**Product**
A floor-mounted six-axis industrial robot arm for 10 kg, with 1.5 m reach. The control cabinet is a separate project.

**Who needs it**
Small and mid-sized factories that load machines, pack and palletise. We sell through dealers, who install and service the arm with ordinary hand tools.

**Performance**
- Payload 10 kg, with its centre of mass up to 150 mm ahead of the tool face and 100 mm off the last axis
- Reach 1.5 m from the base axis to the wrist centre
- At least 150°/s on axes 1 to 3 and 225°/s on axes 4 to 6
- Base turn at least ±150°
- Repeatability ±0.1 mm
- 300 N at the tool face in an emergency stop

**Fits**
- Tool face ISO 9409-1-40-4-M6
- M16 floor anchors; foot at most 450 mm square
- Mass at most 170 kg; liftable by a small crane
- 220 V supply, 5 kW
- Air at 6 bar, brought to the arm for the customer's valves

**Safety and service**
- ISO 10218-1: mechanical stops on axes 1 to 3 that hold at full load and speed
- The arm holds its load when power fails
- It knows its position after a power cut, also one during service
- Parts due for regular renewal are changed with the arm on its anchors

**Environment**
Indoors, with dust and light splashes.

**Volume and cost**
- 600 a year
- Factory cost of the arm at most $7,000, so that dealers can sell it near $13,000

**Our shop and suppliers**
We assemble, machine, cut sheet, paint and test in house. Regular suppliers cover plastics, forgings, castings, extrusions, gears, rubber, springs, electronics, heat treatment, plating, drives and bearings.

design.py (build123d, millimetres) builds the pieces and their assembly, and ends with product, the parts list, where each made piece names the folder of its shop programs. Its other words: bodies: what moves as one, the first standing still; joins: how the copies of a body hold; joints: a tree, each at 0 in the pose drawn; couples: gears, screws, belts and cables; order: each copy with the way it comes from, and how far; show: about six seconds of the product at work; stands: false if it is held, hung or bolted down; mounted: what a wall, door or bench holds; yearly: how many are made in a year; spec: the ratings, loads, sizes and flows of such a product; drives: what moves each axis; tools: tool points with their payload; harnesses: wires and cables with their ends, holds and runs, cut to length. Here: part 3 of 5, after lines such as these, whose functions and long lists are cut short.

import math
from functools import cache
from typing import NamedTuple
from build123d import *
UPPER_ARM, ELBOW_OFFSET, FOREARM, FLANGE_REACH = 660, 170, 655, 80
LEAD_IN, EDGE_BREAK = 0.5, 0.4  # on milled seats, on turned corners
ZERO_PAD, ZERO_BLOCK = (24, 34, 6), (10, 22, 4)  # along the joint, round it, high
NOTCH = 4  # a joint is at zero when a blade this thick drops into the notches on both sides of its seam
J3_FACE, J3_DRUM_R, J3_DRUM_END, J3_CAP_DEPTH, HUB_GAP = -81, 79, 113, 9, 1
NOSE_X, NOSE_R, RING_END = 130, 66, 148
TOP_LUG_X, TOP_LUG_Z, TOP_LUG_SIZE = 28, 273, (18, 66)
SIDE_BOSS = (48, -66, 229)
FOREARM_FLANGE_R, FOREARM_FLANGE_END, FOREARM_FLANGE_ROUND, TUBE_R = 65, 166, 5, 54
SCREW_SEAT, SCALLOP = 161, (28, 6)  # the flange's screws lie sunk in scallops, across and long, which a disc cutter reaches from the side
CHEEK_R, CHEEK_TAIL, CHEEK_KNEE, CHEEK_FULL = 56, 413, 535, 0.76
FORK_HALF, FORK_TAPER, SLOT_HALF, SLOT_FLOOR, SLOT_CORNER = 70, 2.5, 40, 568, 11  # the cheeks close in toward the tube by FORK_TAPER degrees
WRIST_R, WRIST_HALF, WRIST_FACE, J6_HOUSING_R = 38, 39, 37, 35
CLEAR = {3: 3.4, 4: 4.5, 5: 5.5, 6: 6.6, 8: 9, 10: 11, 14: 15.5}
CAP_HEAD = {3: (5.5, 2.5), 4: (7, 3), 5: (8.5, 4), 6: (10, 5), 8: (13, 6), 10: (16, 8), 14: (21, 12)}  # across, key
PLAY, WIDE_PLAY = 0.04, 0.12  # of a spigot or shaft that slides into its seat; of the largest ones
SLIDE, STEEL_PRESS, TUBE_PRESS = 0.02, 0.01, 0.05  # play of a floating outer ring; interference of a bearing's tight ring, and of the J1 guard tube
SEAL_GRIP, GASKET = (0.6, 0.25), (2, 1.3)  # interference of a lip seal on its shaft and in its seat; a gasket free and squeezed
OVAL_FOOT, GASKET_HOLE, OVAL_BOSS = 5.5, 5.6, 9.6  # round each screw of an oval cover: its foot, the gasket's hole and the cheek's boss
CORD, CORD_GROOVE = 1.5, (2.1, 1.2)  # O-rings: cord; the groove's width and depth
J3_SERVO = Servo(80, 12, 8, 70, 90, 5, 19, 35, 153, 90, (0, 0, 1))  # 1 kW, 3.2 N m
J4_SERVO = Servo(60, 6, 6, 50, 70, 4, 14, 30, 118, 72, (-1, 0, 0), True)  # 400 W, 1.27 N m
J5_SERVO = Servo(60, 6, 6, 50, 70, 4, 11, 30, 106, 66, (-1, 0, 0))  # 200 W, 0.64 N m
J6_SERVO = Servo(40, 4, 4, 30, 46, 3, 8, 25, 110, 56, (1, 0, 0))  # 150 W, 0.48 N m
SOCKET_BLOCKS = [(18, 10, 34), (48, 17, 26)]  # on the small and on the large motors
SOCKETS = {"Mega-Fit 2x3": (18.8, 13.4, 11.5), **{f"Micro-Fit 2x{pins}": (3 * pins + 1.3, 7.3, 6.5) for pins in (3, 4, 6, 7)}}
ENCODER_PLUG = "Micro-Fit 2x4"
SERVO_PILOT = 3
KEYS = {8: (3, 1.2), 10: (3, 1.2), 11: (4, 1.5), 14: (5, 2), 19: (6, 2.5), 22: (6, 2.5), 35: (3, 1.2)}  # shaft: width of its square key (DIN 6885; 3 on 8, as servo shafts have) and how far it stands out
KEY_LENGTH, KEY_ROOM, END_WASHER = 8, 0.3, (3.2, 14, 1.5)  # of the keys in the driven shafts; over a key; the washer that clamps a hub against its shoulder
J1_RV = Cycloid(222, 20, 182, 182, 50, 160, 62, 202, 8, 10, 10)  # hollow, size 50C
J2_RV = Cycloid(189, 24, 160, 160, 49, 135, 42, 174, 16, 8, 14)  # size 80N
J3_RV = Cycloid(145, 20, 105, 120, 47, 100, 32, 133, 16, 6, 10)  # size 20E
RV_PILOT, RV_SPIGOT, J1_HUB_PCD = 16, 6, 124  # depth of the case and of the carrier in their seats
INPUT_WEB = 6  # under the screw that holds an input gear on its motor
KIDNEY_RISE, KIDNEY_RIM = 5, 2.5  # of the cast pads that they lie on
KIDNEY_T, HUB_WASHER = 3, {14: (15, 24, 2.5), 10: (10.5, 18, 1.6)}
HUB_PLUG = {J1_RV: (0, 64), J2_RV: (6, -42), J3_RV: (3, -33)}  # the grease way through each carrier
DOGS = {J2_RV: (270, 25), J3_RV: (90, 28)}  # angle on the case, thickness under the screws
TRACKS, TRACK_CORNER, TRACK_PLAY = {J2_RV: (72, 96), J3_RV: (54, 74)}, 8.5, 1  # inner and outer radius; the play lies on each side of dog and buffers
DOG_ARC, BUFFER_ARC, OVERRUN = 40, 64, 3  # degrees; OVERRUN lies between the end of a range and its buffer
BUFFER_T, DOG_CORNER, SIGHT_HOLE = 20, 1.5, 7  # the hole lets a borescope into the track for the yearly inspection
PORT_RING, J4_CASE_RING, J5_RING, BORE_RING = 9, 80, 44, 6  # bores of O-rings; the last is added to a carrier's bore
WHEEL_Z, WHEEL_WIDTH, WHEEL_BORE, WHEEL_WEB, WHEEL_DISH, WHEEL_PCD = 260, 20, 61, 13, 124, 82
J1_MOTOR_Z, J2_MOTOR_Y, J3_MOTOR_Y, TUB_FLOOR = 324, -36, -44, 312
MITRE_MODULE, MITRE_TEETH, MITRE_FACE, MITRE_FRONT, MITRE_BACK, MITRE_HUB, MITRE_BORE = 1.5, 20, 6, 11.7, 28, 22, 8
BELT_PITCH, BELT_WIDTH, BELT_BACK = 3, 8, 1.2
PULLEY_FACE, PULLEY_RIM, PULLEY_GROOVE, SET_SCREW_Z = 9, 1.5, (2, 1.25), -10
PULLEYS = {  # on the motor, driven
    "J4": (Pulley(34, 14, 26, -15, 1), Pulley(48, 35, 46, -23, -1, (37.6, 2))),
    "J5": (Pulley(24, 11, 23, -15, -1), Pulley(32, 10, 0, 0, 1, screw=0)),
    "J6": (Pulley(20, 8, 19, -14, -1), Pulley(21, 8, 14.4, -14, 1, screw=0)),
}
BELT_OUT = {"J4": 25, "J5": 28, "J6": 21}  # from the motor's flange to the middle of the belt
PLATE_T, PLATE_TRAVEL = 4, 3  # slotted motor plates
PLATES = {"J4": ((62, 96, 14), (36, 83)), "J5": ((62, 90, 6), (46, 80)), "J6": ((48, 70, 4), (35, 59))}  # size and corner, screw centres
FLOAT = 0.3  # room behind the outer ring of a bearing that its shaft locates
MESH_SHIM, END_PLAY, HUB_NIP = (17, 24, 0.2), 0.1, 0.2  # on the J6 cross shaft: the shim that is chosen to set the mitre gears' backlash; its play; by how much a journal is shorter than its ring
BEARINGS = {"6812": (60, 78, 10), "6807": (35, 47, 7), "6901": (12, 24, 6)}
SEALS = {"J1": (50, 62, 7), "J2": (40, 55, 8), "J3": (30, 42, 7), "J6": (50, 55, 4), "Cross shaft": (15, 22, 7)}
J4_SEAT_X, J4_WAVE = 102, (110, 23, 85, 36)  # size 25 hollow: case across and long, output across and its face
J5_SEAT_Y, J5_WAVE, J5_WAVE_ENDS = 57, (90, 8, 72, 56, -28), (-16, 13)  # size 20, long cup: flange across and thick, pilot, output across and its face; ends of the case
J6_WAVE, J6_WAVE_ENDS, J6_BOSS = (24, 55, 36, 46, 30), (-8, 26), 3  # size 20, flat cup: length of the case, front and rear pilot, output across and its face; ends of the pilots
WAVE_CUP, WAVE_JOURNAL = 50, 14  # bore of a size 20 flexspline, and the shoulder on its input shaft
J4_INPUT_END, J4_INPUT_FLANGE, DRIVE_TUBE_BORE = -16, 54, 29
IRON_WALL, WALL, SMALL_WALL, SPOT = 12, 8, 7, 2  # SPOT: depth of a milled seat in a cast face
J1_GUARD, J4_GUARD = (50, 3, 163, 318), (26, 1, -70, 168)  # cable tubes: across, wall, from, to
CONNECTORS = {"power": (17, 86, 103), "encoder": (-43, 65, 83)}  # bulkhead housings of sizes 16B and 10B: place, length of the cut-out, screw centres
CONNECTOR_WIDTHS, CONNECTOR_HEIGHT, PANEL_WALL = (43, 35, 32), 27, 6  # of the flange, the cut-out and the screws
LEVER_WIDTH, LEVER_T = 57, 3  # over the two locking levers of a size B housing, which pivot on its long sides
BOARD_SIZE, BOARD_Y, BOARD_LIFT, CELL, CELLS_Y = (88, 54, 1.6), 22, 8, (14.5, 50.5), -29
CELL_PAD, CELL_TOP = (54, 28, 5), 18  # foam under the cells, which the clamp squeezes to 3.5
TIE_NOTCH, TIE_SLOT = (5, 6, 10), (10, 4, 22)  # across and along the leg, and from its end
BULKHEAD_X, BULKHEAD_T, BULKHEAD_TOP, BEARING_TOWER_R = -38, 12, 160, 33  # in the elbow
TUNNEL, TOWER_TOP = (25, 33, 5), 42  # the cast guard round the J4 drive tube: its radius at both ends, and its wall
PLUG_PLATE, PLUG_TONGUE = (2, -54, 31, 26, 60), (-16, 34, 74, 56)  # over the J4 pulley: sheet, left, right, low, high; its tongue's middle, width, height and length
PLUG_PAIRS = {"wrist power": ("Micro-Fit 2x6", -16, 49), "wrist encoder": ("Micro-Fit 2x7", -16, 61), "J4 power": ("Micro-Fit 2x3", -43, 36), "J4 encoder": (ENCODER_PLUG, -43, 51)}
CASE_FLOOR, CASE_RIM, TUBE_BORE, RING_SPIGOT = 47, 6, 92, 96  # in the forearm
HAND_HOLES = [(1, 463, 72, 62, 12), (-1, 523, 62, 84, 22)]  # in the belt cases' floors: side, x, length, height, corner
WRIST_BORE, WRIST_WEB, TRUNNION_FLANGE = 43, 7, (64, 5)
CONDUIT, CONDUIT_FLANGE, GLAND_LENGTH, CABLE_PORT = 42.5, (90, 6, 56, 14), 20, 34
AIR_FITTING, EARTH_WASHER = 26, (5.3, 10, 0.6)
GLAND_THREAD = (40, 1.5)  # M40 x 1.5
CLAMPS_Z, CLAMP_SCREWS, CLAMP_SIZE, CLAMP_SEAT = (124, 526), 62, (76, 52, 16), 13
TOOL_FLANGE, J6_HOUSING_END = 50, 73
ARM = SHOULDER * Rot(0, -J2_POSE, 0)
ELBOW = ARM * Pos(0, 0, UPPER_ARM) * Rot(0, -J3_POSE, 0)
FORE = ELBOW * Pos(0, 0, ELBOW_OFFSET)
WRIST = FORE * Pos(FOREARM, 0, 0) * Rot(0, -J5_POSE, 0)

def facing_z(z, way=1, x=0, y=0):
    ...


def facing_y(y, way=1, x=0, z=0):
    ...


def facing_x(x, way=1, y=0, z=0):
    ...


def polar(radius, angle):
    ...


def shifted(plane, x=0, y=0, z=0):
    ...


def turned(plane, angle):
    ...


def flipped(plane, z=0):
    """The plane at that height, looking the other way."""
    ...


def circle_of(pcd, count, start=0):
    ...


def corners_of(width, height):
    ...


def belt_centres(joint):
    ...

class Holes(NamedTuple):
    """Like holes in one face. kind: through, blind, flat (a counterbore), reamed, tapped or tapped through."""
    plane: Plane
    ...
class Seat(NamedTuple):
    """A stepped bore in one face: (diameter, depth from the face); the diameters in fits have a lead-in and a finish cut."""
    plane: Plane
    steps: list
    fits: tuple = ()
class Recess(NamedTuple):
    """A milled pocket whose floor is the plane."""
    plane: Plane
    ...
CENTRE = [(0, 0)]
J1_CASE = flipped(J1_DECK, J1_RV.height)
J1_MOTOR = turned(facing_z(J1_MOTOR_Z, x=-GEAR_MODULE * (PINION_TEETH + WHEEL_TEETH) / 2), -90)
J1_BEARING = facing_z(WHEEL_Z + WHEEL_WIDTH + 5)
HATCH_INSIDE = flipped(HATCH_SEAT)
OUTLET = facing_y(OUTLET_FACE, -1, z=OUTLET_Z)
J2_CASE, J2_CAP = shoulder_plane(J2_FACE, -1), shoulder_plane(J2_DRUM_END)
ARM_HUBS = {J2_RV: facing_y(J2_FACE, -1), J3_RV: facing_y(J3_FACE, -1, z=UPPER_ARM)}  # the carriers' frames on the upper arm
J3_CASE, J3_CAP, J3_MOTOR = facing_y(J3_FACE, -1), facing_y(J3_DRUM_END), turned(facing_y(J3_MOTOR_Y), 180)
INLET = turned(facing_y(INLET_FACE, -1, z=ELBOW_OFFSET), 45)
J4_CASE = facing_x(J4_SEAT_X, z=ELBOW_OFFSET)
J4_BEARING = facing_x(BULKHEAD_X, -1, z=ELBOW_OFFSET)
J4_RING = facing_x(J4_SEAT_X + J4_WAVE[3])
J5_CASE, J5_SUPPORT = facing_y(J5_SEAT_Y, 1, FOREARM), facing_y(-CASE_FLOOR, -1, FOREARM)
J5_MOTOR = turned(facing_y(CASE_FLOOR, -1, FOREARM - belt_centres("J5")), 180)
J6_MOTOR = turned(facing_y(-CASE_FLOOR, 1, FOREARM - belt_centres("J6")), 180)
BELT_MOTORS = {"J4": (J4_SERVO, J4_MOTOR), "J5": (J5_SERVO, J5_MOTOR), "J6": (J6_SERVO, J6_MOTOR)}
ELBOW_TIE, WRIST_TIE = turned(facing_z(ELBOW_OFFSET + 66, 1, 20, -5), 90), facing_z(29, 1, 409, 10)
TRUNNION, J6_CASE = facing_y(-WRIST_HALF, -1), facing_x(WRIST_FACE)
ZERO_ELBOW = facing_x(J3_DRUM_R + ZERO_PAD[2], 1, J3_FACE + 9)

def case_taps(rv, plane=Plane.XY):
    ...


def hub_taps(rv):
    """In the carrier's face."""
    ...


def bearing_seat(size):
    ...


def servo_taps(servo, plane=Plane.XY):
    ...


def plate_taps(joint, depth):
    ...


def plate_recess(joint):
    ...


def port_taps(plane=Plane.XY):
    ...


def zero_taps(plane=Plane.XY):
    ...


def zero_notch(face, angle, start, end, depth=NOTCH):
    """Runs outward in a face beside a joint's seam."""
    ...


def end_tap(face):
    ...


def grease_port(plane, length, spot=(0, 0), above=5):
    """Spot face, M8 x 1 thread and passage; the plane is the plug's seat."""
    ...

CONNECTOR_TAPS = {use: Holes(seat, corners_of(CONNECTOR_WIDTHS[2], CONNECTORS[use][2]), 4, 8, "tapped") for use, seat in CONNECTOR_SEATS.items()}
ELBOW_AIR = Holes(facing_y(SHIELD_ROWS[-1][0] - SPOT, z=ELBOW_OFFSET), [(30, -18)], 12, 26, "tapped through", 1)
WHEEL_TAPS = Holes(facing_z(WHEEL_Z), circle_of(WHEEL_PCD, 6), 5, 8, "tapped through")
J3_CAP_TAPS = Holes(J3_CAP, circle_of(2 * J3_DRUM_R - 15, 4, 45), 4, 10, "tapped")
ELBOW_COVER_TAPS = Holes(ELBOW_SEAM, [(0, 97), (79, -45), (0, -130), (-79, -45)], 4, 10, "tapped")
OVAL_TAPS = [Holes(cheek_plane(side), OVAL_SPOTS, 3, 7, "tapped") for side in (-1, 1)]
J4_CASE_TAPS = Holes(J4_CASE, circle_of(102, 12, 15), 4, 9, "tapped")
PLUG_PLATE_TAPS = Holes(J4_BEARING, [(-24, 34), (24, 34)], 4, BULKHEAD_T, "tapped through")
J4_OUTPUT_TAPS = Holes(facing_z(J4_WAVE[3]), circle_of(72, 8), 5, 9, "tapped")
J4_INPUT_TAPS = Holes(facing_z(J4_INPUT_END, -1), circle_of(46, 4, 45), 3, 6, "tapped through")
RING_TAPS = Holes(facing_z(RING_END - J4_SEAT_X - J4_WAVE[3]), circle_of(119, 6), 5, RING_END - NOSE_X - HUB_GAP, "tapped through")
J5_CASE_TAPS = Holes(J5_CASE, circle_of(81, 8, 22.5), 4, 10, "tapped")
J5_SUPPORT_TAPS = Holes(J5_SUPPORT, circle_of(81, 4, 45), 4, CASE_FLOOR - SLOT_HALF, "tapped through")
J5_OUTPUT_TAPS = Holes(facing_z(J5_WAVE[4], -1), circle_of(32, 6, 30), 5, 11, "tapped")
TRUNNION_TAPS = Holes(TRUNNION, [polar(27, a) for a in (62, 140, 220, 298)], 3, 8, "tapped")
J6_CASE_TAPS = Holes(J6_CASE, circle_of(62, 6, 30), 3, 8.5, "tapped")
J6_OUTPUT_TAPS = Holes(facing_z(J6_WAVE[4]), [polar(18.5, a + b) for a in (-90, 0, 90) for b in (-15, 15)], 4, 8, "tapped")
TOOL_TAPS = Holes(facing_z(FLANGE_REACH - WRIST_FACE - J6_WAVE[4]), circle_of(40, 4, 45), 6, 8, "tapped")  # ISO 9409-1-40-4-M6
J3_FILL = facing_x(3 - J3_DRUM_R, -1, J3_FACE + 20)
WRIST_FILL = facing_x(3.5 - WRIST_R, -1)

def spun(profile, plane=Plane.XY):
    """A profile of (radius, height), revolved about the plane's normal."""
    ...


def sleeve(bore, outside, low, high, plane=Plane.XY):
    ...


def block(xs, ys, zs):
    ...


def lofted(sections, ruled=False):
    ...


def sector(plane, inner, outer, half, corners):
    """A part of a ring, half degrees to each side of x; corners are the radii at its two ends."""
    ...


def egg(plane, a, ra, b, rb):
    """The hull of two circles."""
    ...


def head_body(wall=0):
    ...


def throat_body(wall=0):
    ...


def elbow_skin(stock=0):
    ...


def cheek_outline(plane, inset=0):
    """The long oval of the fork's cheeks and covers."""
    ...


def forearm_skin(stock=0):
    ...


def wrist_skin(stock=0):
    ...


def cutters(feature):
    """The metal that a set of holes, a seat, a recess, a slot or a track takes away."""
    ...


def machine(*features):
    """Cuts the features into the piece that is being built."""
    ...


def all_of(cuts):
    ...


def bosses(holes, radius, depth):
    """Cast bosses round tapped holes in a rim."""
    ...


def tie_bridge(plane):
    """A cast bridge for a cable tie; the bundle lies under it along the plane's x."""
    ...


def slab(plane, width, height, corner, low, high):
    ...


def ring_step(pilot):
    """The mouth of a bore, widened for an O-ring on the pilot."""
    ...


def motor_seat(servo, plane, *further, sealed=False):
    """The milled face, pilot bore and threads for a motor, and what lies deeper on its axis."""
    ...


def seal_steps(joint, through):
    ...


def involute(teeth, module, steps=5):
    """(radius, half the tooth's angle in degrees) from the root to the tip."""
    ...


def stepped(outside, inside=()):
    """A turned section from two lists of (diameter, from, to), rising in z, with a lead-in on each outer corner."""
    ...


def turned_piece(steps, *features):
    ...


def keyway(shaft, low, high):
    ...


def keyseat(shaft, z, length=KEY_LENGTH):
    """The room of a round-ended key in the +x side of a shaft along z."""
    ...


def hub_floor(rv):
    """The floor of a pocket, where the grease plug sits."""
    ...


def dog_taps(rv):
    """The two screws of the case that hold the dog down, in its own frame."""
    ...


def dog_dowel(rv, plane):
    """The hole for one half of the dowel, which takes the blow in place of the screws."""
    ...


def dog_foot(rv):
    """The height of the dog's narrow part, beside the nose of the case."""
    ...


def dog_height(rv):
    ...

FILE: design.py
def dog_outlines(rv):
    """Of the foot and of the head."""
    inner, outer = TRACKS[rv]
    return [sector(facing_z(z), radius, outer - TRACK_PLAY, DOG_ARC / 2, (DOG_CORNER, DOG_CORNER)) for z, radius in ((0, (rv.nose + TRACK_PLAY) / 2), (dog_foot(rv), inner + TRACK_PLAY))]


def dog_cuts(rv):
    holes, underside = dog_taps(rv).clearance(dog_height(rv)), facing_z(0, -1)
    return [holes._replace(plane=underside), dog_dowel(rv, underside), holes.counterbore(CAP_HEAD[rv.screw][0] + 1, dog_height(rv) - DOGS[rv][1])]


def stop_dog(rv):
    with BuildPart() as dog:
        for outline, height in zip(dog_outlines(rv), (dog_foot(rv), BUFFER_T)):
            extrude(outline, amount=height, dir=(0, 0, 1))
        machine(*dog_cuts(rv))
    return dog.part


def make_j2_stop_dog():
    return stop_dog(J2_RV)


def make_j3_stop_dog():
    return stop_dog(J3_RV)


def hub_buffer(rv):
    """Polyurethane of 95 Shore A. An overrun at full speed shortens it by a third, until it fills the track, with the motor's rotor and torque and the arm's weight not counted; it is then renewed. It must be sized anew with all this counted."""
    inner, outer = TRACKS[rv]
    with BuildPart() as buffer:
        extrude(sector(Plane.XY, inner + TRACK_PLAY, outer - TRACK_PLAY, BUFFER_ARC / 2, (DOG_CORNER, TRACK_CORNER - TRACK_PLAY)), amount=BUFFER_T, dir=(0, 0, 1))
    return buffer.part


def make_j2_buffer():
    return hub_buffer(J2_RV)


def make_j3_buffer():
    return hub_buffer(J3_RV)


def make_zero_block():
    """Set to its partner when the arm is calibrated, and locked there."""
    with BuildPart() as mark:
        with BuildSketch():
            RectangleRounded(*ZERO_BLOCK[:2], 1)
            with Locations((-ZERO_BLOCK[0] / 2, 0)):
                Rectangle(2 * NOTCH, NOTCH, mode=Mode.SUBTRACT)
        extrude(amount=ZERO_BLOCK[2])
        machine(zero_taps().clearance(ZERO_BLOCK[2]))
    return mark.part


# ================= Elbow =================
@cache
def elbow_room():
    """Head, throat and J3 drum, with the bulkhead that carries the J4 belt drive."""
    wall, drum = SMALL_WALL, turned(facing_y(0), 120)
    with BuildPart() as bulkhead:
        with BuildSketch(J4_BEARING.offset(SPOT)):
            Circle(BEARING_TOWER_R)
            RectangleRounded(2 * BEARING_TOWER_R - 2, TOWER_TOP, 6, align=(Align.CENTER, Align.MIN))
            with Locations((0, BULKHEAD_TOP - ELBOW_OFFSET)):
                Rectangle(200, BULKHEAD_TOP - 54, align=(Align.CENTER, Align.MAX))
            with Locations((0, -belt_centres("J4"))):
                RectangleRounded(J4_SERVO.frame + 8, J4_SERVO.frame + 8, 5, mode=Mode.SUBTRACT)
            with Locations((-J4_SERVO.frame / 2, -belt_centres("J4"))):
                RectangleRounded(28, 24, 3, mode=Mode.SUBTRACT)  # lets the motor's leads through
        extrude(amount=-BULKHEAD_T - SPOT)
        (rear, front, thick), start, end = TUNNEL, BULKHEAD_X + BULKHEAD_T, J4_SEAT_X - 16
        add(spun([(rear, start), (rear + thick, start), (front + thick, end - 4), (front + thick + 3, end), (front, end)], facing_x(0, z=ELBOW_OFFSET)))
    with BuildPart() as room:
        add(throat_body(wall))
        split(bisect_by=facing_z(25))
        add(head_body(wall))
        add(block((J4_SEAT_X - 16, NOSE_X + 10), (-100, 100), (0, 300)), mode=Mode.SUBTRACT)
        add(sleeve(0, 2 * J3_DRUM_R + 4, J3_FACE - 10, J3_MOTOR_Y + SPOT, drum), mode=Mode.SUBTRACT)
        add(sleeve(0, 2 * (J3_DRUM_R - WALL), J3_MOTOR_Y + SPOT, J3_DRUM_END + 5, drum))
        add([bulkhead.part, tie_bridge(ELBOW_TIE)], mode=Mode.SUBTRACT)
        add([*bosses(ELBOW_COVER_TAPS, 6.5, 18), *bosses(J3_CAP_TAPS, 6.5, 18)], mode=Mode.SUBTRACT)
    return room.part


def elbow_cuts():
    race, race_width = bearing_seat("6807")
    return {
        "J3 reducer seat": [Seat(J3_CASE, [(J3_RV.pilot, RV_PILOT + 1), (76, 22)], (J3_RV.pilot,)), case_taps(J3_RV, J3_CASE)],
        "cable inlet": [Seat(INLET, [(CABLE_PORT, 26)]), port_taps(INLET)],
        "J3 motor seat": motor_seat(J3_SERVO, J3_MOTOR, *seal_steps("J3", 16)),
        "cap screws": [J3_CAP_TAPS],
        "air outlet": [Holes(ELBOW_AIR.plane.offset(SPOT + 1), ELBOW_AIR.spots, 20, SPOT + 1, "flat"), ELBOW_AIR],
        "J4 reducer seat": [Seat(facing_x(NOSE_X, z=ELBOW_OFFSET), [(J4_WAVE[0], NOSE_X - J4_SEAT_X), (70, NOSE_X - J4_SEAT_X + 17)], (J4_WAVE[0],)), J4_CASE_TAPS],
        "zero block screws": [zero_taps(ZERO_ELBOW)],
        "drive tube bearing": [Seat(J4_BEARING.offset(SPOT), [(race, SPOT + BULKHEAD_T + 1)], (race,))],
        "zero notch": [zero_notch(facing_x(NOSE_X, z=ELBOW_OFFSET), 0, NOSE_R - NOTCH, NOSE_R + 3)],
        "J4 motor plate": [plate_recess("J4"), plate_taps("J4", BULKHEAD_T)],
        "bracket seat": [Recess(shifted(J4_BEARING, 0, PLUG_PLATE[3] + 11), 2 * BEARING_TOWER_R + 20, 23, 11), PLUG_PLATE_TAPS],
        "J3 grease port": grease_port(J3_FILL, 42),
        "user threads": [Holes(facing_z(TOP_LUG_Z, x=TOP_LUG_X), [(0, -24), (0, 24)], 6, 10, "tapped"),
                         Holes(facing_z(SIDE_BOSS[2], x=SIDE_BOSS[0]), [(0, side * SIDE_BOSS[1]) for side in (-1, 1)], 6, 7, "tapped")],
        "cover screws": [ELBOW_COVER_TAPS],
    }


def make_elbow_housing():
    with BuildPart() as housing:
        add(elbow_skin())
        add(elbow_room(), mode=Mode.SUBTRACT)
        machine(*all_of(elbow_cuts()))
    return housing.part


def plug_plate_face(tongue_end):
    """The upright of the elbow's bracket, with a window for each plug pair."""
    (_, left, right, low, high), (middle, width, *_) = PLUG_PLATE, PLUG_TONGUE
    with BuildSketch() as face:
        with Locations((left, low)):
            RectangleRounded(right - left, high - low, 4, align=Align.MIN)
        with Locations((middle, low)):
            Rectangle(width, tongue_end - low, align=(Align.CENTER, Align.MIN))
        for plug, x, y in PLUG_PAIRS.values():
            with Locations((x, y)):
                Rectangle(*SOCKETS[plug][:2], mode=Mode.SUBTRACT)
        with Locations(*PLUG_PLATE_TAPS.spots):
            Circle(CLEAR[4] / 2, mode=Mode.SUBTRACT)
    return face.sketch


def make_elbow_bracket():
    """Panel-mount plugs latch into its windows, and its tongue holds the wrist's leads high over the J4 pulley."""
    t, (middle, width, top, length) = PLUG_PLATE[0], PLUG_TONGUE
    with BuildPart() as bracket:
        extrude(plug_plate_face(top - 3 * t), amount=t)
        with BuildSketch(facing_x(middle)) as section:
            Polygon((top - 3 * t, 0), (top, 0), (top, length), (top - t, length), (top - t, t), (top - 3 * t, t), align=None)
            fillet(section.vertices().sort_by_distance((top - t, t))[0], t)
            fillet(section.vertices().sort_by_distance((top, 0))[0], 2 * t)
        extrude(amount=width / 2, both=True)
        with Locations(*[(middle + side * width / 2, top, length - TIE_NOTCH[2]) for side in (-1, 1)]):
            Box(2 * TIE_NOTCH[0], 3 * t, TIE_NOTCH[1], mode=Mode.SUBTRACT)
    return bracket.part


def plate_threads(joint):
    return servo_taps(BELT_MOTORS[joint][0])._replace(depth=PLATE_T, kind="tapped through")


def motor_plate(joint):
    """Carries a motor on z = 0 and slides in slots to tension its belt."""
    size, screws = PLATES[joint]
    with BuildPart() as plate:
        with BuildSketch():
            RectangleRounded(*size)
            Circle(BELT_MOTORS[joint][0].pilot / 2 + 0.15, mode=Mode.SUBTRACT)
            with Locations(*corners_of(*screws)):
                SlotCenterToCenter(PLATE_TRAVEL, CLEAR[4], mode=Mode.SUBTRACT)
        extrude(amount=-PLATE_T)
        machine(plate_threads(joint))
    return plate.part


def make_j4_motor_plate():
    return motor_plate("J4")


def make_j5_motor_plate():
    return motor_plate("J5")


def make_j6_motor_plate():
    return motor_plate("J6")


def pulley_steps(p):
    half, rim = PULLEY_FACE / 2, round(2 * p.tip_r + 4)
    if p.flange_side > 0:
        outside = [(p.hub, p.hub_end, -half), (2 * p.tip_r, -half, half), (rim, half, half + PULLEY_RIM)]
    else:
        outside = [(p.hub, p.hub_end, -half - PULLEY_RIM), (rim, -half - PULLEY_RIM, -half), (2 * p.tip_r, -half, half)]
    if not p.hub:
        del outside[0]
    if p.nose:
        outside.insert(0, (p.nose[0], p.hub_end - p.nose[1], p.hub_end))
    return outside, [(p.bore, outside[0][1], outside[-1][2])]


def pulley_tap(p):
    return Holes(facing_x(p.hub / 2, z=SET_SCREW_Z), CENTRE, p.screw, (p.hub - p.bore) / 2 + 1, "tapped through")


def pulley(p):
    width, depth = PULLEY_GROOVE
    with BuildPart() as wheel:
        add(turned_piece(pulley_steps(p)))
        add(keyway(p.bore, -3 * PULLEY_FACE, PULLEY_FACE), mode=Mode.SUBTRACT)
        if p.screw:
            machine(pulley_tap(p))
        with BuildSketch():  # round-bottomed grooves for the HTD form
            with PolarLocations(p.tip_r - depth + width, p.teeth):
                SlotCenterToCenter(width, width)
        extrude(amount=PULLEY_FACE / 2, both=True, mode=Mode.SUBTRACT)
    return wheel.part


def make_j4_motor_pulley():
    return pulley(PULLEYS["J4"][0])


def make_j4_driven_pulley():
    return pulley(PULLEYS["J4"][1])


def make_j5_motor_pulley():
    return pulley(PULLEYS["J5"][0])


def make_j5_driven_pulley():
    return pulley(PULLEYS["J5"][1])


def make_j6_motor_pulley():
    return pulley(PULLEYS["J6"][0])


def make_j6_driven_pulley():
    return pulley(PULLEYS["J6"][1])


# The drive tube's frame is the J4 reducer's
DRIVE_TUBE_BELT = BULKHEAD_X - BELT_OUT["J4"] - J4_SEAT_X
DRIVE_TUBE_JOURNAL, DRIVE_TUBE_SHOULDER = BULKHEAD_X - J4_SEAT_X, BULKHEAD_X + BEARINGS["6807"][2] - J4_SEAT_X

DRIVE_TUBE_STEPS = ([(PULLEYS["J4"][1].bore - PLAY, DRIVE_TUBE_BELT - 5, DRIVE_TUBE_JOURNAL), (BEARINGS["6807"][0] + STEEL_PRESS, DRIVE_TUBE_JOURNAL, DRIVE_TUBE_SHOULDER),
                     (38, DRIVE_TUBE_SHOULDER, J4_INPUT_END - 5), (J4_INPUT_FLANGE, J4_INPUT_END - 5, J4_INPUT_END),
                     (34 - PLAY, J4_INPUT_END, J4_INPUT_END + 2)], [(DRIVE_TUBE_BORE, DRIVE_TUBE_BELT - 5, J4_INPUT_END + 2)])
DRIVE_TUBE_CUTS = [Holes(facing_z(J4_INPUT_END), J4_INPUT_TAPS.spots, CLEAR[3], 5), keyseat(PULLEYS["J4"][1].bore, DRIVE_TUBE_BELT - SET_SCREW_Z)]


def make_j4_drive_tube():
    return turned_piece(DRIVE_TUBE_STEPS, *DRIVE_TUBE_CUTS)


RING_FRONT, RING_HUB_END = RING_TAPS.plane.origin.Z, J4_GUARD[3] - J4_RING.origin.X  # the long hub keeps the guard tube clear of the drive tube
RING_STEPS = ([(2 * NOSE_R - 1, RING_FRONT - RING_TAPS.depth, RING_FRONT), (RING_SPIGOT - WIDE_PLAY, RING_FRONT, RING_FRONT + 4), (40, RING_FRONT + 4, RING_HUB_END)],
              [(J4_WAVE[2], RING_FRONT - RING_TAPS.depth, 0), (J4_GUARD[0] + 0.1, 0, RING_HUB_END)])
RING_HOLES = [J4_OUTPUT_TAPS.clearance(RING_FRONT + 4), J4_OUTPUT_TAPS.clearance(RING_FRONT + 4).counterbore(10, 5), RING_TAPS]
RING_NOTCH = zero_notch(RING_TAPS.plane, 0, NOSE_R - 3, NOSE_R, RING_TAPS.depth + 0.5)


def make_j4_ring():
    return turned_piece(RING_STEPS, *RING_HOLES, RING_NOTCH)


# ================= Forearm =================
@cache
def forearm_room():
    """The tube's bore, the motor bay and a belt case in each cheek."""
    j5, j6 = J5_MOTOR.origin.X, J6_MOTOR.origin.X
    with BuildPart() as room:
        extrude(cheek_outline(facing_y(0, -1), WALL), amount=SLOT_HALF, both=True)
        split(bisect_by=facing_x(SLOT_FLOOR - SMALL_WALL), keep=Keep.BOTTOM)
        add(sleeve(0, TUBE_BORE, RING_END - 5, j6 + 30, facing_x(0)))
        for side, taps in zip((-1, 1), OVAL_TAPS):
            with BuildPart():
                extrude(cheek_outline(facing_y(side * (CASE_FLOOR + SPOT), side), CASE_RIM), amount=FORK_HALF - CASE_FLOOR + 8)
                add([sleeve(0, OVAL_BOSS, -30, 30, facing_y(place.position.Y, side, place.position.X, place.position.Z)) for place in taps.places()], mode=Mode.SUBTRACT)
        for side, x, frame in ((1, j5, J5_SERVO.frame), (-1, j6, J6_SERVO.frame)):
            with BuildSketch(facing_y(0, -1, x)):  # a window that passes the motor with its sockets
                RectangleRounded(frame + 8, frame + 6, 4)
                with Locations((0, frame / 2)):
                    RectangleRounded(22, 26, 3)
            extrude(amount=-side * (CASE_FLOOR + SPOT + 1))
        add([slab(facing_y(0, side, x), *size, SLOT_HALF - 1, CASE_FLOOR + SPOT + 1) for side, x, *size in HAND_HOLES])
        add([tie_bridge(WRIST_TIE), sleeve(0, 2 * CHEEK_R - 8, SLOT_HALF - J5_SEAT_Y, SPOT, J5_CASE)], mode=Mode.SUBTRACT)
    return room.part


def forearm_cuts():
    flange, _, pilot, *_ = J5_WAVE
    root, mouth = facing_x(RING_END, -1), FORK_HALF + 4
    far, near = (Seat(facing_y(side * mouth, side, FOREARM), [(flange + 2, mouth - floor), (pilot, mouth - SLOT_HALF + 1)], (pilot,)) for side, floor in ((1, J5_SEAT_Y), (-1, CASE_FLOOR)))
    return {
        "root": [Seat(root, [(RING_SPIGOT, 5)], (RING_SPIGOT,)), Holes(root, RING_TAPS.spots, CLEAR[5], SCREW_SEAT - RING_END)],
        "scallops": [Holes(facing_x(SCREW_SEAT, -1), circle_of(2 * TUBE_R + SCALLOP[0] + 1, len(RING_TAPS.spots)), *SCALLOP, "flat")],
        "J5 reducer seat": [far, J5_CASE_TAPS],
        "J5 motor plate": [plate_recess("J5"), plate_taps("J5", CASE_FLOOR - SLOT_HALF)],
        "bearing cap seat": [near, J5_SUPPORT_TAPS],
        "J6 motor plate": [plate_recess("J6"), plate_taps("J6", CASE_FLOOR - SLOT_HALF)],
        "J5 zero notch": [zero_notch(facing_z(CHEEK_R + 1, x=FOREARM), 270, -SLOT_HALF - NOTCH, -SLOT_HALF, CHEEK_R - WRIST_R - 1)],
        "near cover screws": OVAL_TAPS[:1],
        "far cover screws": OVAL_TAPS[1:],
    }


def make_forearm():
    with BuildPart() as forearm:
        add(forearm_skin())
        add(forearm_room(), mode=Mode.SUBTRACT)
        machine(*all_of(forearm_cuts()))
    return forearm.part


# ================= Wrist =================
WRIST_OUTPUT_Y = J5_SEAT_Y + J5_WAVE[4]


def wrist_cuts():
    output, pilot = J5_WAVE[3], J6_WAVE[2]
    return {
        "J5 output seat": [Seat(facing_y(WRIST_HALF), [(output, WRIST_HALF - WRIST_OUTPUT_Y)], (output,)), Holes(facing_y(WRIST_OUTPUT_Y), J5_OUTPUT_TAPS.spots, CLEAR[5], WRIST_WEB)],
        "gear chamber": [Seat(TRUNNION, [ring_step(WRIST_BORE), (WRIST_BORE, WRIST_HALF + WRIST_OUTPUT_Y - WRIST_WEB)], (WRIST_BORE,)), TRUNNION_TAPS],
        "J6 reducer seat": [Seat(J6_CASE, [ring_step(pilot), (pilot, WRIST_FACE - 8)], (pilot,)), J6_CASE_TAPS],
        "zero notch": [zero_notch(facing_y(WRIST_HALF), 270, WRIST_R - NOTCH, WRIST_R)],
        "grease port": grease_port(WRIST_FILL, 15),
    }


def make_wrist_body():
    with BuildPart() as body:
        add(wrist_skin())
        machine(*all_of(wrist_cuts()))
    return body.part


# The trunnion carries the wrist in the support bearing, and the J6 cross shaft in two more
TRUNNION_IN, JOURNAL = MITRE_BACK - WRIST_HALF, CASE_FLOOR - WRIST_HALF
TRUNNION_END = JOURNAL + BEARINGS["6807"][2]
CROSS_JOURNAL, CROSS_RACE, CROSS_WIDTH = BEARINGS["6901"]
CROSS_BEARINGS, CROSS_SEAL = (TRUNNION_IN, TRUNNION_END - CROSS_WIDTH), TRUNNION_IN + CROSS_WIDTH + SEALS["Cross shaft"][2] + 1
SHIM_SEAT = TRUNNION_IN + CROSS_WIDTH + MESH_SHIM[2]
TRUNNION_STEPS = ([(WRIST_BORE - PLAY, TRUNNION_IN, 0), (TRUNNION_FLANGE[0], 0, TRUNNION_FLANGE[1]), (38, TRUNNION_FLANGE[1], JOURNAL), (BEARINGS["6807"][0] + STEEL_PRESS, JOURNAL, TRUNNION_END)],
                  [(CROSS_RACE + SLIDE, TRUNNION_IN, SHIM_SEAT), (SEALS["Cross shaft"][1], SHIM_SEAT, CROSS_SEAL),
                   (CROSS_RACE - 4, CROSS_SEAL, CROSS_BEARINGS[1] - END_PLAY), (CROSS_RACE + SLIDE, CROSS_BEARINGS[1] - END_PLAY, TRUNNION_END)])
TRUNNION_HOLES = [TRUNNION_TAPS.clearance(TRUNNION_FLANGE[1]), TRUNNION_TAPS.clearance(TRUNNION_FLANGE[1]).counterbore(6.5, 1.5)]
CAP_T = BEARINGS["6807"][2] + 2
BEARING_CAP_STEPS = ([(J5_WAVE[2] - PLAY, -4, 0), (J5_WAVE[0], 0, CAP_T)], [(66, -4, 0), (bearing_seat("6807")[0], 0, CAP_T - 2 + FLOAT), (43, CAP_T - 2 + FLOAT, CAP_T)])
# Both inner rings are pressed on the cross shaft, and gear and pulley clamp them against its hardened collar, on which the lip seal runs.
# The bearing behind the gear is open, so that the chamber's grease reaches the lip.
MITRE_END, CROSS_BELT = 12, CASE_FLOOR + BELT_OUT["J6"]
CROSS_SHOULDER, PULLEY_END = CROSS_BELT + PULLEYS["J6"][1].hub_end, PULLEY_FACE / 2 + PULLEY_RIM
CROSS_COLLAR = (SEALS["Cross shaft"][0], MITRE_BACK + CROSS_WIDTH, CROSS_SHOULDER - CROSS_WIDTH)
CROSS_SHAFT_STEPS = ([(MITRE_BORE - 0.01, MITRE_END, MITRE_BACK + HUB_NIP), (CROSS_JOURNAL + STEEL_PRESS, MITRE_BACK + HUB_NIP, CROSS_COLLAR[1]), CROSS_COLLAR,
                      (CROSS_JOURNAL + STEEL_PRESS, CROSS_COLLAR[2], CROSS_SHOULDER - HUB_NIP), (PULLEYS["J6"][1].bore - 0.01, CROSS_SHOULDER - HUB_NIP, CROSS_BELT + PULLEY_END - 0.5)],)
CROSS_SHAFT_KEYS = [keyseat(MITRE_BORE, MITRE_BACK - 5), keyseat(PULLEYS["J6"][1].bore, CROSS_SHOULDER + 5)]
CROSS_SHAFT_TAPS = [end_tap(facing_z(MITRE_END, -1)), end_tap(facing_z(CROSS_SHAFT_STEPS[0][-1][2]))]
SLEEVE_END = J6_HOUSING_END - WRIST_FACE
J6_SEAL = SLEEVE_END - 4
J6_HOUSING_STEPS = ([(2 * J6_HOUSING_R, J6_WAVE[0], SLEEVE_END)], [(J6_WAVE[1], J6_WAVE[0], J6_SEAL), (TOOL_FLANGE + 1, J6_SEAL, SLEEVE_END)])
J6_HOUSING_HOLES = [J6_CASE_TAPS.clearance(SLEEVE_END).counterbore(6, 3.5), J6_CASE_TAPS.clearance(SLEEVE_END - 3.5, SLEEVE_END - 3.5 - J6_WAVE[0])]
J6_HOUSING_NOTCH = zero_notch(facing_z(SLEEVE_END), 0, TOOL_FLANGE / 2 - NOTCH, J6_HOUSING_R, 2)
TOOL_FACE = TOOL_TAPS.plane.origin.Z
# ISO 9409-1-40-4-M6: 50 h8 outside, free for 7, 25 H7 recess, 6 H7 dowel hole
TOOL_FLANGE_STEPS = ([(TOOL_FLANGE, -J6_BOSS, TOOL_FACE)], [(J6_WAVE[3], -J6_BOSS, 0), (12, 0, TOOL_FACE - 6), (25, TOOL_FACE - 6, TOOL_FACE)])
TOOL_FLANGE_NOTCH = zero_notch(TOOL_TAPS.plane, 0, TOOL_FLANGE / 2 - 2.5, TOOL_FLANGE / 2, FLANGE_REACH - J6_HOUSING_END)
TOOL_FLANGE_HOLES = [J6_OUTPUT_TAPS.clearance(TOOL_FACE), J6_OUTPUT_TAPS.clearance(TOOL_FACE).counterbore(7.5, 7), TOOL_TAPS, Holes(TOOL_TAPS.plane, [(-20, 0)], 6, 7, "reamed")]


def make_trunnion():
    return turned_piece(TRUNNION_STEPS, *TRUNNION_HOLES)


def make_bearing_cap():
    return turned_piece(BEARING_CAP_STEPS, J5_SUPPORT_TAPS.clearance(CAP_T))


def make_cross_shaft():
    return turned_piece(CROSS_SHAFT_STEPS, *CROSS_SHAFT_KEYS, *CROSS_SHAFT_TAPS)


def make_j6_housing():
    return turned_piece(J6_HOUSING_STEPS, *J6_HOUSING_HOLES, J6_HOUSING_NOTCH)


def make_tool_flange():
    return turned_piece(TOOL_FLANGE_STEPS, *TOOL_FLANGE_HOLES, TOOL_FLANGE_NOTCH)


# ================= Bought parts =================
def hexagon(key, low, high):
    with BuildPart() as prism:
        with BuildSketch(facing_z(low)):
            RegularPolygon(key / 2, 6, major_radius=False)
        extrude(amount=high - low)
    return prism.part


@cache
def make_screw(standard):
    kind, size = standard.split(" M")
    d, length = map(int, size.split("x"))
    across, key = CAP_HEAD[d]
    shank = [(0, -length), (d / 2 - 0.4, -length), (d / 2, 0.4 - length), (d / 2, 0)]
    head, key = {"ISO4762": ([(across / 2, 0), (across / 2, 0.9 * d), (across / 2 - 0.09 * d, d), (0, d)], key),
                 "ISO7380": ([(0.95 * d, 0), (0.95 * d, 0.1 * d), (0.75 * d, 0.36 * d), (0.42 * d, 0.55 * d), (0, 0.55 * d)], 0.62 * d),
                 "ISO4026": ([(0, 0)], d / 2)}[kind]
    with BuildPart() as screw:
        add(spun(shank + head))
        add(hexagon(key, head[-1][1] - d / 2, 2 * d), mode=Mode.SUBTRACT)
    return screw.part


def make_washer(bore, outside, thickness):
    return sleeve(bore, outside, 0, thickness)


def make_key():
    return cutters(CROSS_SHAFT_KEYS[0]._replace(plane=Plane.XY))[0]


def make_dowel(rv):
    return turned_piece(([(rv.screw + STEEL_PRESS, -2 * rv.screw, 2 * rv.screw)],))


def make_standoff(length):
    return sleeve(3, 4.2, 0, length)


def make_bearing_ring(size, outer):
    bore, outside, width = BEARINGS[size]
    land, back, ball = bore / 2 + 0.16 * (outside - bore) + 0.1 * outer, (outside if outer else bore) / 2, (outside - bore) / 8
    return spun([(back, 0), (land, 0), (land, width / 2 - ball), (land + ball, (width - ball) / 2), (land + ball, (width + ball) / 2), (land, width / 2 + ball), (land, width), (back, width)])


def make_lip_seal(joint):
    shaft, outside, width = SEALS[joint]
    lip, back, t = (shaft - SEAL_GRIP[0]) / 2, (outside + SEAL_GRIP[1]) / 2, (outside - shaft) / 8
    return spun([(lip + t, 0), (back, 0), (back, width), (back - t, width), (back - t, t), (lip + 2 * t, t), (lip + t, 0.8 * width), (lip, 0.8 * width), (lip, 0.6 * width)])


def make_o_ring(bore):
    """Drawn round; its groove squeezes it by a fifth."""
    with BuildPart() as ring:
        Torus((bore + CORD) / 2, CORD / 2)
    return ring.part


def cord_groove(bore, plane):
    width, depth = CORD_GROOVE
    return sleeve(bore + CORD - width, bore + CORD + width, -depth, 0, plane)


def in_groove(plane):
    return plane.offset(-CORD_GROOVE[1] / 2).location


def make_grease_plug():
    with BuildPart() as plug:
        add(spun([(0, -8), (4, -8), (4, 0), (6, 0), (6, 3), (0, 3)]))
        add(hexagon(4, -1, 3), mode=Mode.SUBTRACT)
    return plug.part


def make_grease_nipple():
    with BuildPart() as nipple:
        add(spun([(1, -6), (4, -6), (4, 0), (4, 14), (2.4, 18), (2.4, 21), (3.3, 23), (3.3, 24), (2, 27), (1, 27)]))
        add(hexagon(10, 0, 9))
        add(sleeve(0, 2, -6, 27), mode=Mode.SUBTRACT)
    return nipple.part


def make_air_fitting():
    with BuildPart() as fitting:
        add([sleeve(0, 12, -AIR_FITTING, 0), hexagon(15, 0, 5), sleeve(0, 11, 5, 12)])
        add(sleeve(0, 6, -AIR_FITTING, 12), mode=Mode.SUBTRACT)
    return fitting.part


def make_conduit_gland():
    bore, thread = CABLE_PORT / 2 - 1, GLAND_THREAD[0] / 2
    return spun([(bore, -12), (thread, -12), (thread, 0), (25, 0), (25, GLAND_LENGTH - 1), (24, GLAND_LENGTH), (CONDUIT / 2, GLAND_LENGTH), (CONDUIT / 2, 2), (bore, 2)])


def make_grommet(guard):
    """Pushes into the end of a guard tube; its flange lies on z = 0."""
    across, wall, *_ = guard
    shank, bore = across / 2 - wall + 0.25, across / 2 - wall - 1.5
    return spun([(bore, -8), (shank - 0.6, -8), (shank, -6), (shank, 0), (across / 2, 0), (across / 2, 2.5), (bore + 1.2, 2.5), (bore, 1)])


def clamp_taps():
    return Holes(facing_z(0, -1), [(side * CLAMP_SCREWS / 2, 0) for side in (-1, 1)], 5, 12, "tapped")


def make_conduit_holder():
    width, height, thickness = CLAMP_SIZE
    with BuildPart() as holder:
        with BuildSketch(Plane.XZ):
            Rectangle(width, height / 2, align=(Align.CENTER, Align.MIN))
            with Locations((0, height / 2)):
                Circle(height / 2)
                Circle(CONDUIT / 2, mode=Mode.SUBTRACT)
        extrude(amount=thickness / 2, both=True)
        machine(clamp_taps())
    return holder.part


def connector_lever(end):
    """A stirrup round one end of a housing; its cheeks hook over the pegs of the cable's hood."""
    pivot, top = (end - 20, 14), CONNECTOR_HEIGHT
    with BuildPart() as lever:
        with BuildSketch(Plane.YZ) as cheek:
            Polygon((end - 27, 8), (end - 4, 8), (end + 20, top - 9), (end + 20, top), (end - 22, top), align=None)
            fillet(cheek.vertices(), 3)
        extrude(amount=LEVER_WIDTH / 2, both=True)
        add(block((LEVER_T - LEVER_WIDTH / 2, LEVER_WIDTH / 2 - LEVER_T), (0, end + 14), (0, top + 1)), mode=Mode.SUBTRACT)
        add(sleeve(0, 7, -LEVER_WIDTH / 2, LEVER_WIDTH / 2, facing_x(0, 1, *pivot)))
    return lever.part


def make_connector_housing(use):
    (width, inner_width, _), (_, inner_length, centres), height = CONNECTOR_WIDTHS, CONNECTORS[use], CONNECTOR_HEIGHT
    with BuildPart() as housing:
        add([slab(Plane.XY, width, centres + 10, 4, 0, 4), slab(Plane.XY, width - 2, inner_length + 8, 4, 4, height)])
        for side in (-1, 1):
            add(connector_lever(inner_length / 2).rotate(Axis.Z, 90 + 90 * side))
        machine(Recess(Plane.XY, inner_width, inner_length, 3.5, height), CONNECTOR_TAPS[use].clearance(4))
    return housing.part


def make_connector_insert(use):
    fields = {"power": [(20, 5.5, 10, 3, 3), (-20, 2.2, 4.8, 6, 5)], "encoder": [(0, 2.2, 4.8, 6, 7)]}[use]  # place, size and pitch of the contacts, columns, rows
    with BuildPart() as insert:
        add(slab(Plane.XY, CONNECTOR_WIDTHS[1], CONNECTORS[use][1], 3.5, 0, CONNECTOR_HEIGHT - 2))
        with BuildSketch(facing_z(CONNECTOR_HEIGHT - 2)):
            for y, size, pitch, columns, rows in fields:
                with Locations((0, y)), GridLocations(pitch, 1.4 * pitch, columns, rows):
                    Rectangle(size, size)
        extrude(amount=-6, mode=Mode.SUBTRACT)
    return insert.part


def make_cell():
    return sleeve(0, CELL[0], -CELL[1] / 2, CELL[1] / 2)


def servo_sockets(servo):
    """The socket block, and the mouths of the power and the encoder socket as planes."""
    width, height, length = SOCKET_BLOCKS[servo.frame > 60]
    out, centre = Vector(servo.sockets_out), Vector(0, (servo.frame + height) / 2, servo.sockets_at)
    row = Vector(0, 0, 1) if out.X else Vector(1, 0, 0)
    mouth = centre + Vector(out.X * width, out.Y * height, out.Z * length) / 2
    mouths = [Plane(mouth + row * (side * max(width, length) / 4), x_dir=row, z_dir=out) for side in (-1, 1)]
    return [(c - s / 2, c + s / 2) for c, s in zip(centre, (width, height, length))], mouths


def servo_section(servo, low, high):
    """A length of the square frame, relieved at the corners for the screws."""
    with BuildPart() as frame:
        with BuildSketch(facing_z(low)):
            Rectangle(servo.frame, servo.frame)
            relieved = servo.pcd - CAP_HEAD[servo.screw][0] - 2
            Rectangle(relieved, relieved, rotation=45, mode=Mode.INTERSECT)
        extrude(amount=high - low)
    return frame.part


def servo_lengths(servo):
    """Where the winding ends and where the brake ends."""
    return round(0.62 * servo.length), round(0.8 * servo.length)


def make_servo_stator(servo):
    winding, _ = servo_lengths(servo)
    (xs, ys, zs), mouths = servo_sockets(servo)
    with BuildPart() as stator:
        add([slab(Plane.XY, servo.frame, servo.frame, servo.corner, 0, servo.flange), sleeve(0, servo.pilot - PLAY, -SERVO_PILOT, 0), servo_section(servo, servo.flange, winding)])
        add([block(xs, ys, zs), block(xs, (ys[0], ys[0] + 1), (min(zs[0], winding - 10), zs[1]))])
        add([sleeve(0, servo.shaft + 0.1, -SERVO_PILOT, winding), sleeve(0, servo.frame / 2 + 1, servo.flange + 4, winding - 4)], mode=Mode.SUBTRACT)
        if not servo.leads:
            add([slab(mouth, *size[:2], 0.5, -size[2], 0) for mouth, size in zip(mouths, (SOCKETS[power_plug(servo)], SOCKETS[ENCODER_PLUG]))], mode=Mode.SUBTRACT)
        machine(servo_taps(servo).clearance(servo.flange))
    return stator.part


def power_plug(servo):
    return "Mega-Fit 2x3" if servo.frame > 60 else "Micro-Fit 2x3"


def make_servo_brake(servo):
    with BuildPart() as brake:
        add(servo_section(servo, *servo_lengths(servo)))
        add(sleeve(0, servo.shaft + 0.1, 0, servo.length), mode=Mode.SUBTRACT)
    return brake.part


def make_servo_encoder(servo):
    low, r, bore = servo_lengths(servo)[1], min(servo.frame / 2 - 3, 42), servo.shaft / 2 + 0.05
    return spun([(bore, low), (r, low), (r, servo.length - 4), (r - 4, servo.length), (0, servo.length), (0, low + 11), (bore, low + 11)])


def shaft_tap(servo):
    return Holes(facing_z(-servo.reach, -1), CENTRE, 6, 19, "tapped")


def fitted_key(shaft, low, high):
    """The key that a bought shaft comes with."""
    width, rise = KEYS[shaft]
    return block((shaft / 2 - 1, shaft / 2 + rise), (0.01 - width / 2, width / 2 - 0.01), (low, high))


def make_servo_rotor(servo):
    winding, brake = servo_lengths(servo)
    with BuildPart() as rotor:
        add([sleeve(0, servo.shaft - 0.02, -servo.reach, brake + 10, turned(Plane.XY, 180)), sleeve(0, servo.frame / 2, servo.flange + 4.1, winding - 4.1)])
        add(fitted_key(servo.shaft, 3 - servo.reach, -9))
        if servo.frame > 60:
            add(sleeve(0, servo.shaft + 5, -SERVO_PILOT - 2, -SERVO_PILOT - 0.5))
            machine(shaft_tap(servo))
    return rotor.part


def make_rv_case(rv):
    pilot, nose, top, bore = (rv.pilot - PLAY) / 2, rv.nose / 2, rv.height - RV_SPIGOT - 2, rv.carrier / 2 + 0.05
    with BuildPart() as case:
        add(spun([(pilot - 11.95, -RV_PILOT), (pilot - LEAD_IN, -RV_PILOT), (pilot, LEAD_IN - RV_PILOT), (pilot, 0), (rv.across / 2, 0), (rv.across / 2, rv.flange),
                  (nose, rv.flange), (nose, top), (bore, top), (bore, 4), (pilot - 11.95, 4)]))
        add(cord_groove(rv.pilot + 1, facing_z(0, -1)), mode=Mode.SUBTRACT)
        machine(case_taps(rv).clearance(rv.flange))
        if rv in DOGS:
            machine(dog_dowel(rv, turned(facing_z(rv.flange), DOGS[rv][0]))._replace(d=rv.screw + SLIDE))
    return case.part


def make_rv_carrier(rv):
    back, r = (rv.pilot - PLAY) / 2 - 12, (rv.carrier - PLAY) / 2
    with BuildPart() as carrier:
        add(spun([(rv.bore / 2, 2 - RV_PILOT), (back, 2 - RV_PILOT), (back, 4.1), (r, 4.1), (r, rv.height - LEAD_IN), (r - LEAD_IN, rv.height), (rv.bore / 2, rv.height)]))
        add([cord_groove(rv.bore + BORE_RING, facing_z(rv.height)), cord_groove(PORT_RING, facing_z(rv.height, 1, *HUB_PLUG[rv]))], mode=Mode.SUBTRACT)
        machine(hub_taps(rv), Holes(facing_z(rv.height), [HUB_PLUG[rv]], 7, rv.height + RV_PILOT))
    return carrier.part


def make_rv_centre_input():
    with BuildPart() as hub:
        add(sleeve(J1_GUARD[0] + 4, BEARINGS["6812"][0] + STEEL_PRESS, WHEEL_Z, J1_BEARING.origin.Z + BEARINGS["6812"][2]))
        add(sleeve(J1_GUARD[0] + 4, WHEEL_BORE - PLAY, WHEEL_Z, WHEEL_Z + WHEEL_WEB - 1))
        add([sleeve(J1_GUARD[0] + 4, WHEEL_PCD + 14, WHEEL_Z - WHEEL_TAPS.depth, WHEEL_Z), sleeve(J1_GUARD[0] + 4, J1_RV.bore - 0.1, J1_CASE.origin.Z - 10, WHEEL_Z)])
        machine(WHEEL_TAPS)
    return hub.part


def make_rv_input_gear(rv, servo):
    """It stays on the motor: its toothed end passes through the lip seal."""
    web = -servo.reach - 1
    with BuildPart() as gear:
        add(spun(stepped([(rv.bore - 8, web - 26, web - 4), (rv.bore - 2, web - 4, -SERVO_PILOT - 2)], [(13, web - 26, web - INPUT_WEB), (CLEAR[6], web - INPUT_WEB, web), (servo.shaft, web, -SERVO_PILOT - 2)])))
        add(keyway(servo.shaft, web, 0), mode=Mode.SUBTRACT)
    return gear.part


def make_j4_wave_case():
    across, length, *_ = J4_WAVE
    with BuildPart() as case:
        add(spun(stepped([(66, -8, 0), (across - PLAY, 0, length)], [(40.1, -8, 2), (70.1, 2, length)])))
        add(cord_groove(J4_CASE_RING, facing_z(0, -1)), mode=Mode.SUBTRACT)
        machine(J4_CASE_TAPS.clearance(length))
    return case.part


def make_j4_wave_output():
    _, length, across, face = J4_WAVE
    return turned_piece(([(70, 2.1, length + 0.5), (across - PLAY, length + 0.5, face)], [(62, 2.1, length), (40.1, length, face)]), J4_OUTPUT_TAPS)


def make_j4_wave_generator():
    back, end = J4_INPUT_END + J4_INPUT_TAPS.depth, J4_WAVE[3] - 3
    return turned_piece(([(J4_INPUT_FLANGE, J4_INPUT_END, back), (40, back, 10), (61, 10, 20), (40, 20, end)], [(34, J4_INPUT_END, J4_INPUT_END + 3), (DRIVE_TUBE_BORE, J4_INPUT_END + 3, end)]), J4_INPUT_TAPS)


def make_j5_wave_case():
    (across, flange, pilot, output, _), (front, back) = J5_WAVE, J5_WAVE_ENDS
    return turned_piece(([(pilot - PLAY, front, 0), (across, 0, flange), (60, flange, back)], [(output + 0.1, front, flange), (WAVE_JOURNAL + 0.1, flange, back)]), J5_CASE_TAPS.clearance(flange))


def make_j5_wave_output():
    with BuildPart() as output:
        add(sleeve(0, J5_WAVE[3] - PLAY, J5_WAVE[4], J5_WAVE[1] - 0.1))
        add(cord_groove(J5_RING, J5_OUTPUT_TAPS.plane), mode=Mode.SUBTRACT)
        machine(Seat(facing_z(J5_WAVE[1]), [(WAVE_CUP, 21)]), J5_OUTPUT_TAPS)
    return output.part


J5_BELT = CASE_FLOOR + BELT_OUT["J5"] - J5_SEAT_Y
INPUT_TAPS = {"J4": J4_INPUT_TAPS, "J5": end_tap(facing_z(J5_BELT + PULLEY_END - 0.5)), "J6": end_tap(facing_z(MITRE_END - WRIST_FACE, -1))}


def make_j5_wave_generator():
    shaft, shoulder, end = PULLEYS["J5"][1].bore, J5_BELT - PULLEY_FACE / 2, INPUT_TAPS["J5"].plane.origin.Z
    with BuildPart() as generator:
        add(turned_piece(([(WAVE_CUP - 1, -1, 7), (WAVE_JOURNAL, 7, shoulder), (shaft - 0.02, shoulder, end)],), INPUT_TAPS["J5"]))
        add(fitted_key(shaft, shoulder + 1, end - 1))
    return generator.part


def make_j6_wave_case():
    (length, nose, pilot, output, _), (back, front) = J6_WAVE, J6_WAVE_ENDS
    return turned_piece(([(pilot - PLAY, back, 0), (2 * J6_HOUSING_R, 0, length), (nose - PLAY, length, front)], [(WAVE_JOURNAL + 0.1, back, 3), (WAVE_CUP + 2.1, 3, 14), (output + 0.1, 14, front)]),
                        J6_CASE_TAPS.clearance(length))


def make_j6_wave_output():
    *_, across, face = J6_WAVE
    with BuildPart() as output:
        add([sleeve(0, WAVE_CUP + 2, 3.1, 13.9), sleeve(0, across - PLAY, 13.9, face)])
        machine(Seat(facing_z(3, -1), [(WAVE_CUP, 9)]), J6_OUTPUT_TAPS)
    return output.part


def make_j6_wave_generator():
    shoulder = MITRE_BACK - WRIST_FACE
    with BuildPart() as generator:
        add(turned_piece(([(MITRE_BORE - 0.02, MITRE_END - WRIST_FACE, shoulder), (WAVE_JOURNAL, shoulder, 4), (WAVE_CUP - 1, 4, 10)],), INPUT_TAPS["J6"]))
        add(fitted_key(MITRE_BORE, shoulder - KEY_LENGTH - 1, shoulder - 1))
    return generator.part


@cache
def make_mitre_gear():
    """The apex of its pitch cone is the origin."""
    pitch_r, lean = MITRE_MODULE * MITRE_TEETH / 2, math.sqrt(0.5)
    back_r, inner = pitch_r / lean, 1 - MITRE_FACE * lean / pitch_r
    flank = [(pitch_r + (r - back_r) * lean, a / lean, pitch_r - (r - back_r) * lean) for r, a in involute(MITRE_TEETH / lean, MITRE_MODULE, 4)]
    (root_r, _, root_z), (tip_r, _, tip_z) = flank[0], flank[-1]
    sections = []
    for z in (0.55 * pitch_r, 1.15 * pitch_r):
        side = [(r * z / h, 180 / MITRE_TEETH - a) for r, a, h in flank]
        side.append((1.05 * side[-1][0], side[-1][1]))
        with BuildSketch(turned(facing_z(z), 180 / MITRE_TEETH)) as gap:
            Polygon(*[polar(r, -a) for r, a in side], *[polar(r, a) for r, a in side[::-1]], align=None)
        sections.append(gap.sketch.face())
    with BuildPart() as gear:
        add(spun([(MITRE_BORE / 2, MITRE_FRONT), (root_r * inner - 0.3, MITRE_FRONT), (tip_r * inner, tip_z * inner), (tip_r, tip_z), (root_r - 0.5, root_z + 0.5), (MITRE_HUB / 2, root_z + 0.5),
                  (MITRE_HUB / 2, MITRE_BACK - 1), (7.5, MITRE_BACK - 1), (7.5, MITRE_BACK), (MITRE_BORE / 2, MITRE_BACK)], turned(Plane.XY, 180)))
        with PolarLocations(0, MITRE_TEETH):
            add(lofted(sections, ruled=True), mode=Mode.SUBTRACT)
        add(keyway(MITRE_BORE, 0, MITRE_BACK), mode=Mode.SUBTRACT)
    return gear.part


def make_belt(joint):
    """Round the motor's pulley at the origin; the teeth that lie in the pulleys are left off."""
    (small, large), centres = (p.tip_r for p in PULLEYS[joint]), belt_centres(joint)
    slant = math.degrees(math.asin((large - small) / centres))
    with BuildPart() as belt:
        with BuildSketch():
            add(egg(Plane.XY, (0, 0), small + BELT_BACK, (-centres, 0), large + BELT_BACK))
            add(egg(Plane.XY, (0, 0), small, (-centres, 0), large), mode=Mode.SUBTRACT)
            runs = range(4 * BELT_PITCH, int(centres) - 4 * BELT_PITCH, BELT_PITCH)
            with Locations(*[Vector(-run, side * (small + 0.1)).rotate(Axis.Z, -side * slant) for side in (-1, 1) for run in runs]):
                Circle(1)
        extrude(amount=BELT_WIDTH / 2, both=True)
    return belt.part


# ================= Places =================
def on(link, plane, z=0):
    return link * plane.location * Pos(0, 0, z)


GROUND = Location()
J1_SHAFT, J5_STATOR = turned(J1_MOTOR, 90), on(FORE, turned(J5_MOTOR, 180))
BELTS = {joint: link * flipped(BELT_MOTORS[joint][1], -BELT_OUT[joint]).location for joint, link in (("J4", ELBOW), ("J5", FORE), ("J6", FORE))}
CROSS_SHAFT = on(WRIST, facing_y(0, -1))
J6_INPUT = on(WRIST, turned(facing_x(0), 180 / MITRE_TEETH))
DRIVEN = {"J4": BELTS["J4"] * Pos(-belt_centres("J4"), 0), "J5": BELTS["J5"] * Pos(-belt_centres("J5"), 0), "J6": CROSS_SHAFT * Pos(0, 0, CROSS_BELT)}
DRIVE_TUBE = on(ELBOW, turned(J4_CASE, -90))
TOOL = on(WRIST, J6_CASE, J6_WAVE[4])
BOARD = HATCH_INSIDE.location * Pos(0, BOARD_Y, BOARD_LIFT)

CELLS = [HATCH_INSIDE.location * Pos(0, CELLS_Y + side * CELL[0] / 2, CELL_TOP - CELL[0] / 2) * Rot(0, 90 * side, 0) for side in (-1, 1)]
CARRIERS = {J1_RV: J1_CASE.location, **{rv: on(ARM, hub) for rv, hub in ARM_HUBS.items()}}
DOG_SEATS = {rv: on(link, turned(case, DOGS[rv][0]), rv.flange) for rv, link, case in ((J2_RV, GROUND, J2_CASE), (J3_RV, ELBOW, J3_CASE))}
PORTS = [OUTLET.location, on(ELBOW, INLET)]
SHAFT_ENDS = {"J5 driven pulley": ("J5 input", DRIVEN["J5"] * Pos(0, 0, PULLEY_END)), "J6 driven pulley": ("J6 cross shaft", DRIVEN["J6"] * Pos(0, 0, PULLEY_END)),
              "cross mitre": ("J6 cross shaft", on(CROSS_SHAFT, facing_z(MITRE_FRONT, -1))), "J6 mitre": ("J6 input", on(J6_INPUT, facing_z(MITRE_FRONT, -1)))}


def at(link, holes, rise):
    return [link * place for place in holes.places(rise)]


def set_screw(place, bore):
    """Its tip bears on the key."""
    return [on(place, facing_x(bore / 2 + KEYS[bore][1] + 4, z=SET_SCREW_Z))]


def case_screws(rv):
    """The places of the screws that hold only the case, and of those that hold the dog too."""
    taps = case_taps(rv)
    return at(DOG_SEATS[rv], taps._replace(spots=taps.spots[1:-1]), 0), at(DOG_SEATS[rv], dog_taps(rv), DOGS[rv][1])


def shaft_screw(link, servo, plane, web):
    return [on(link, flipped(plane, -servo.reach - 1 - web))]


def hub_screws(rv, rise=0):
    return at(on(ARM, hub_floor(rv), KIDNEY_RISE + KIDNEY_T - rv.height), hub_taps(rv), rise)
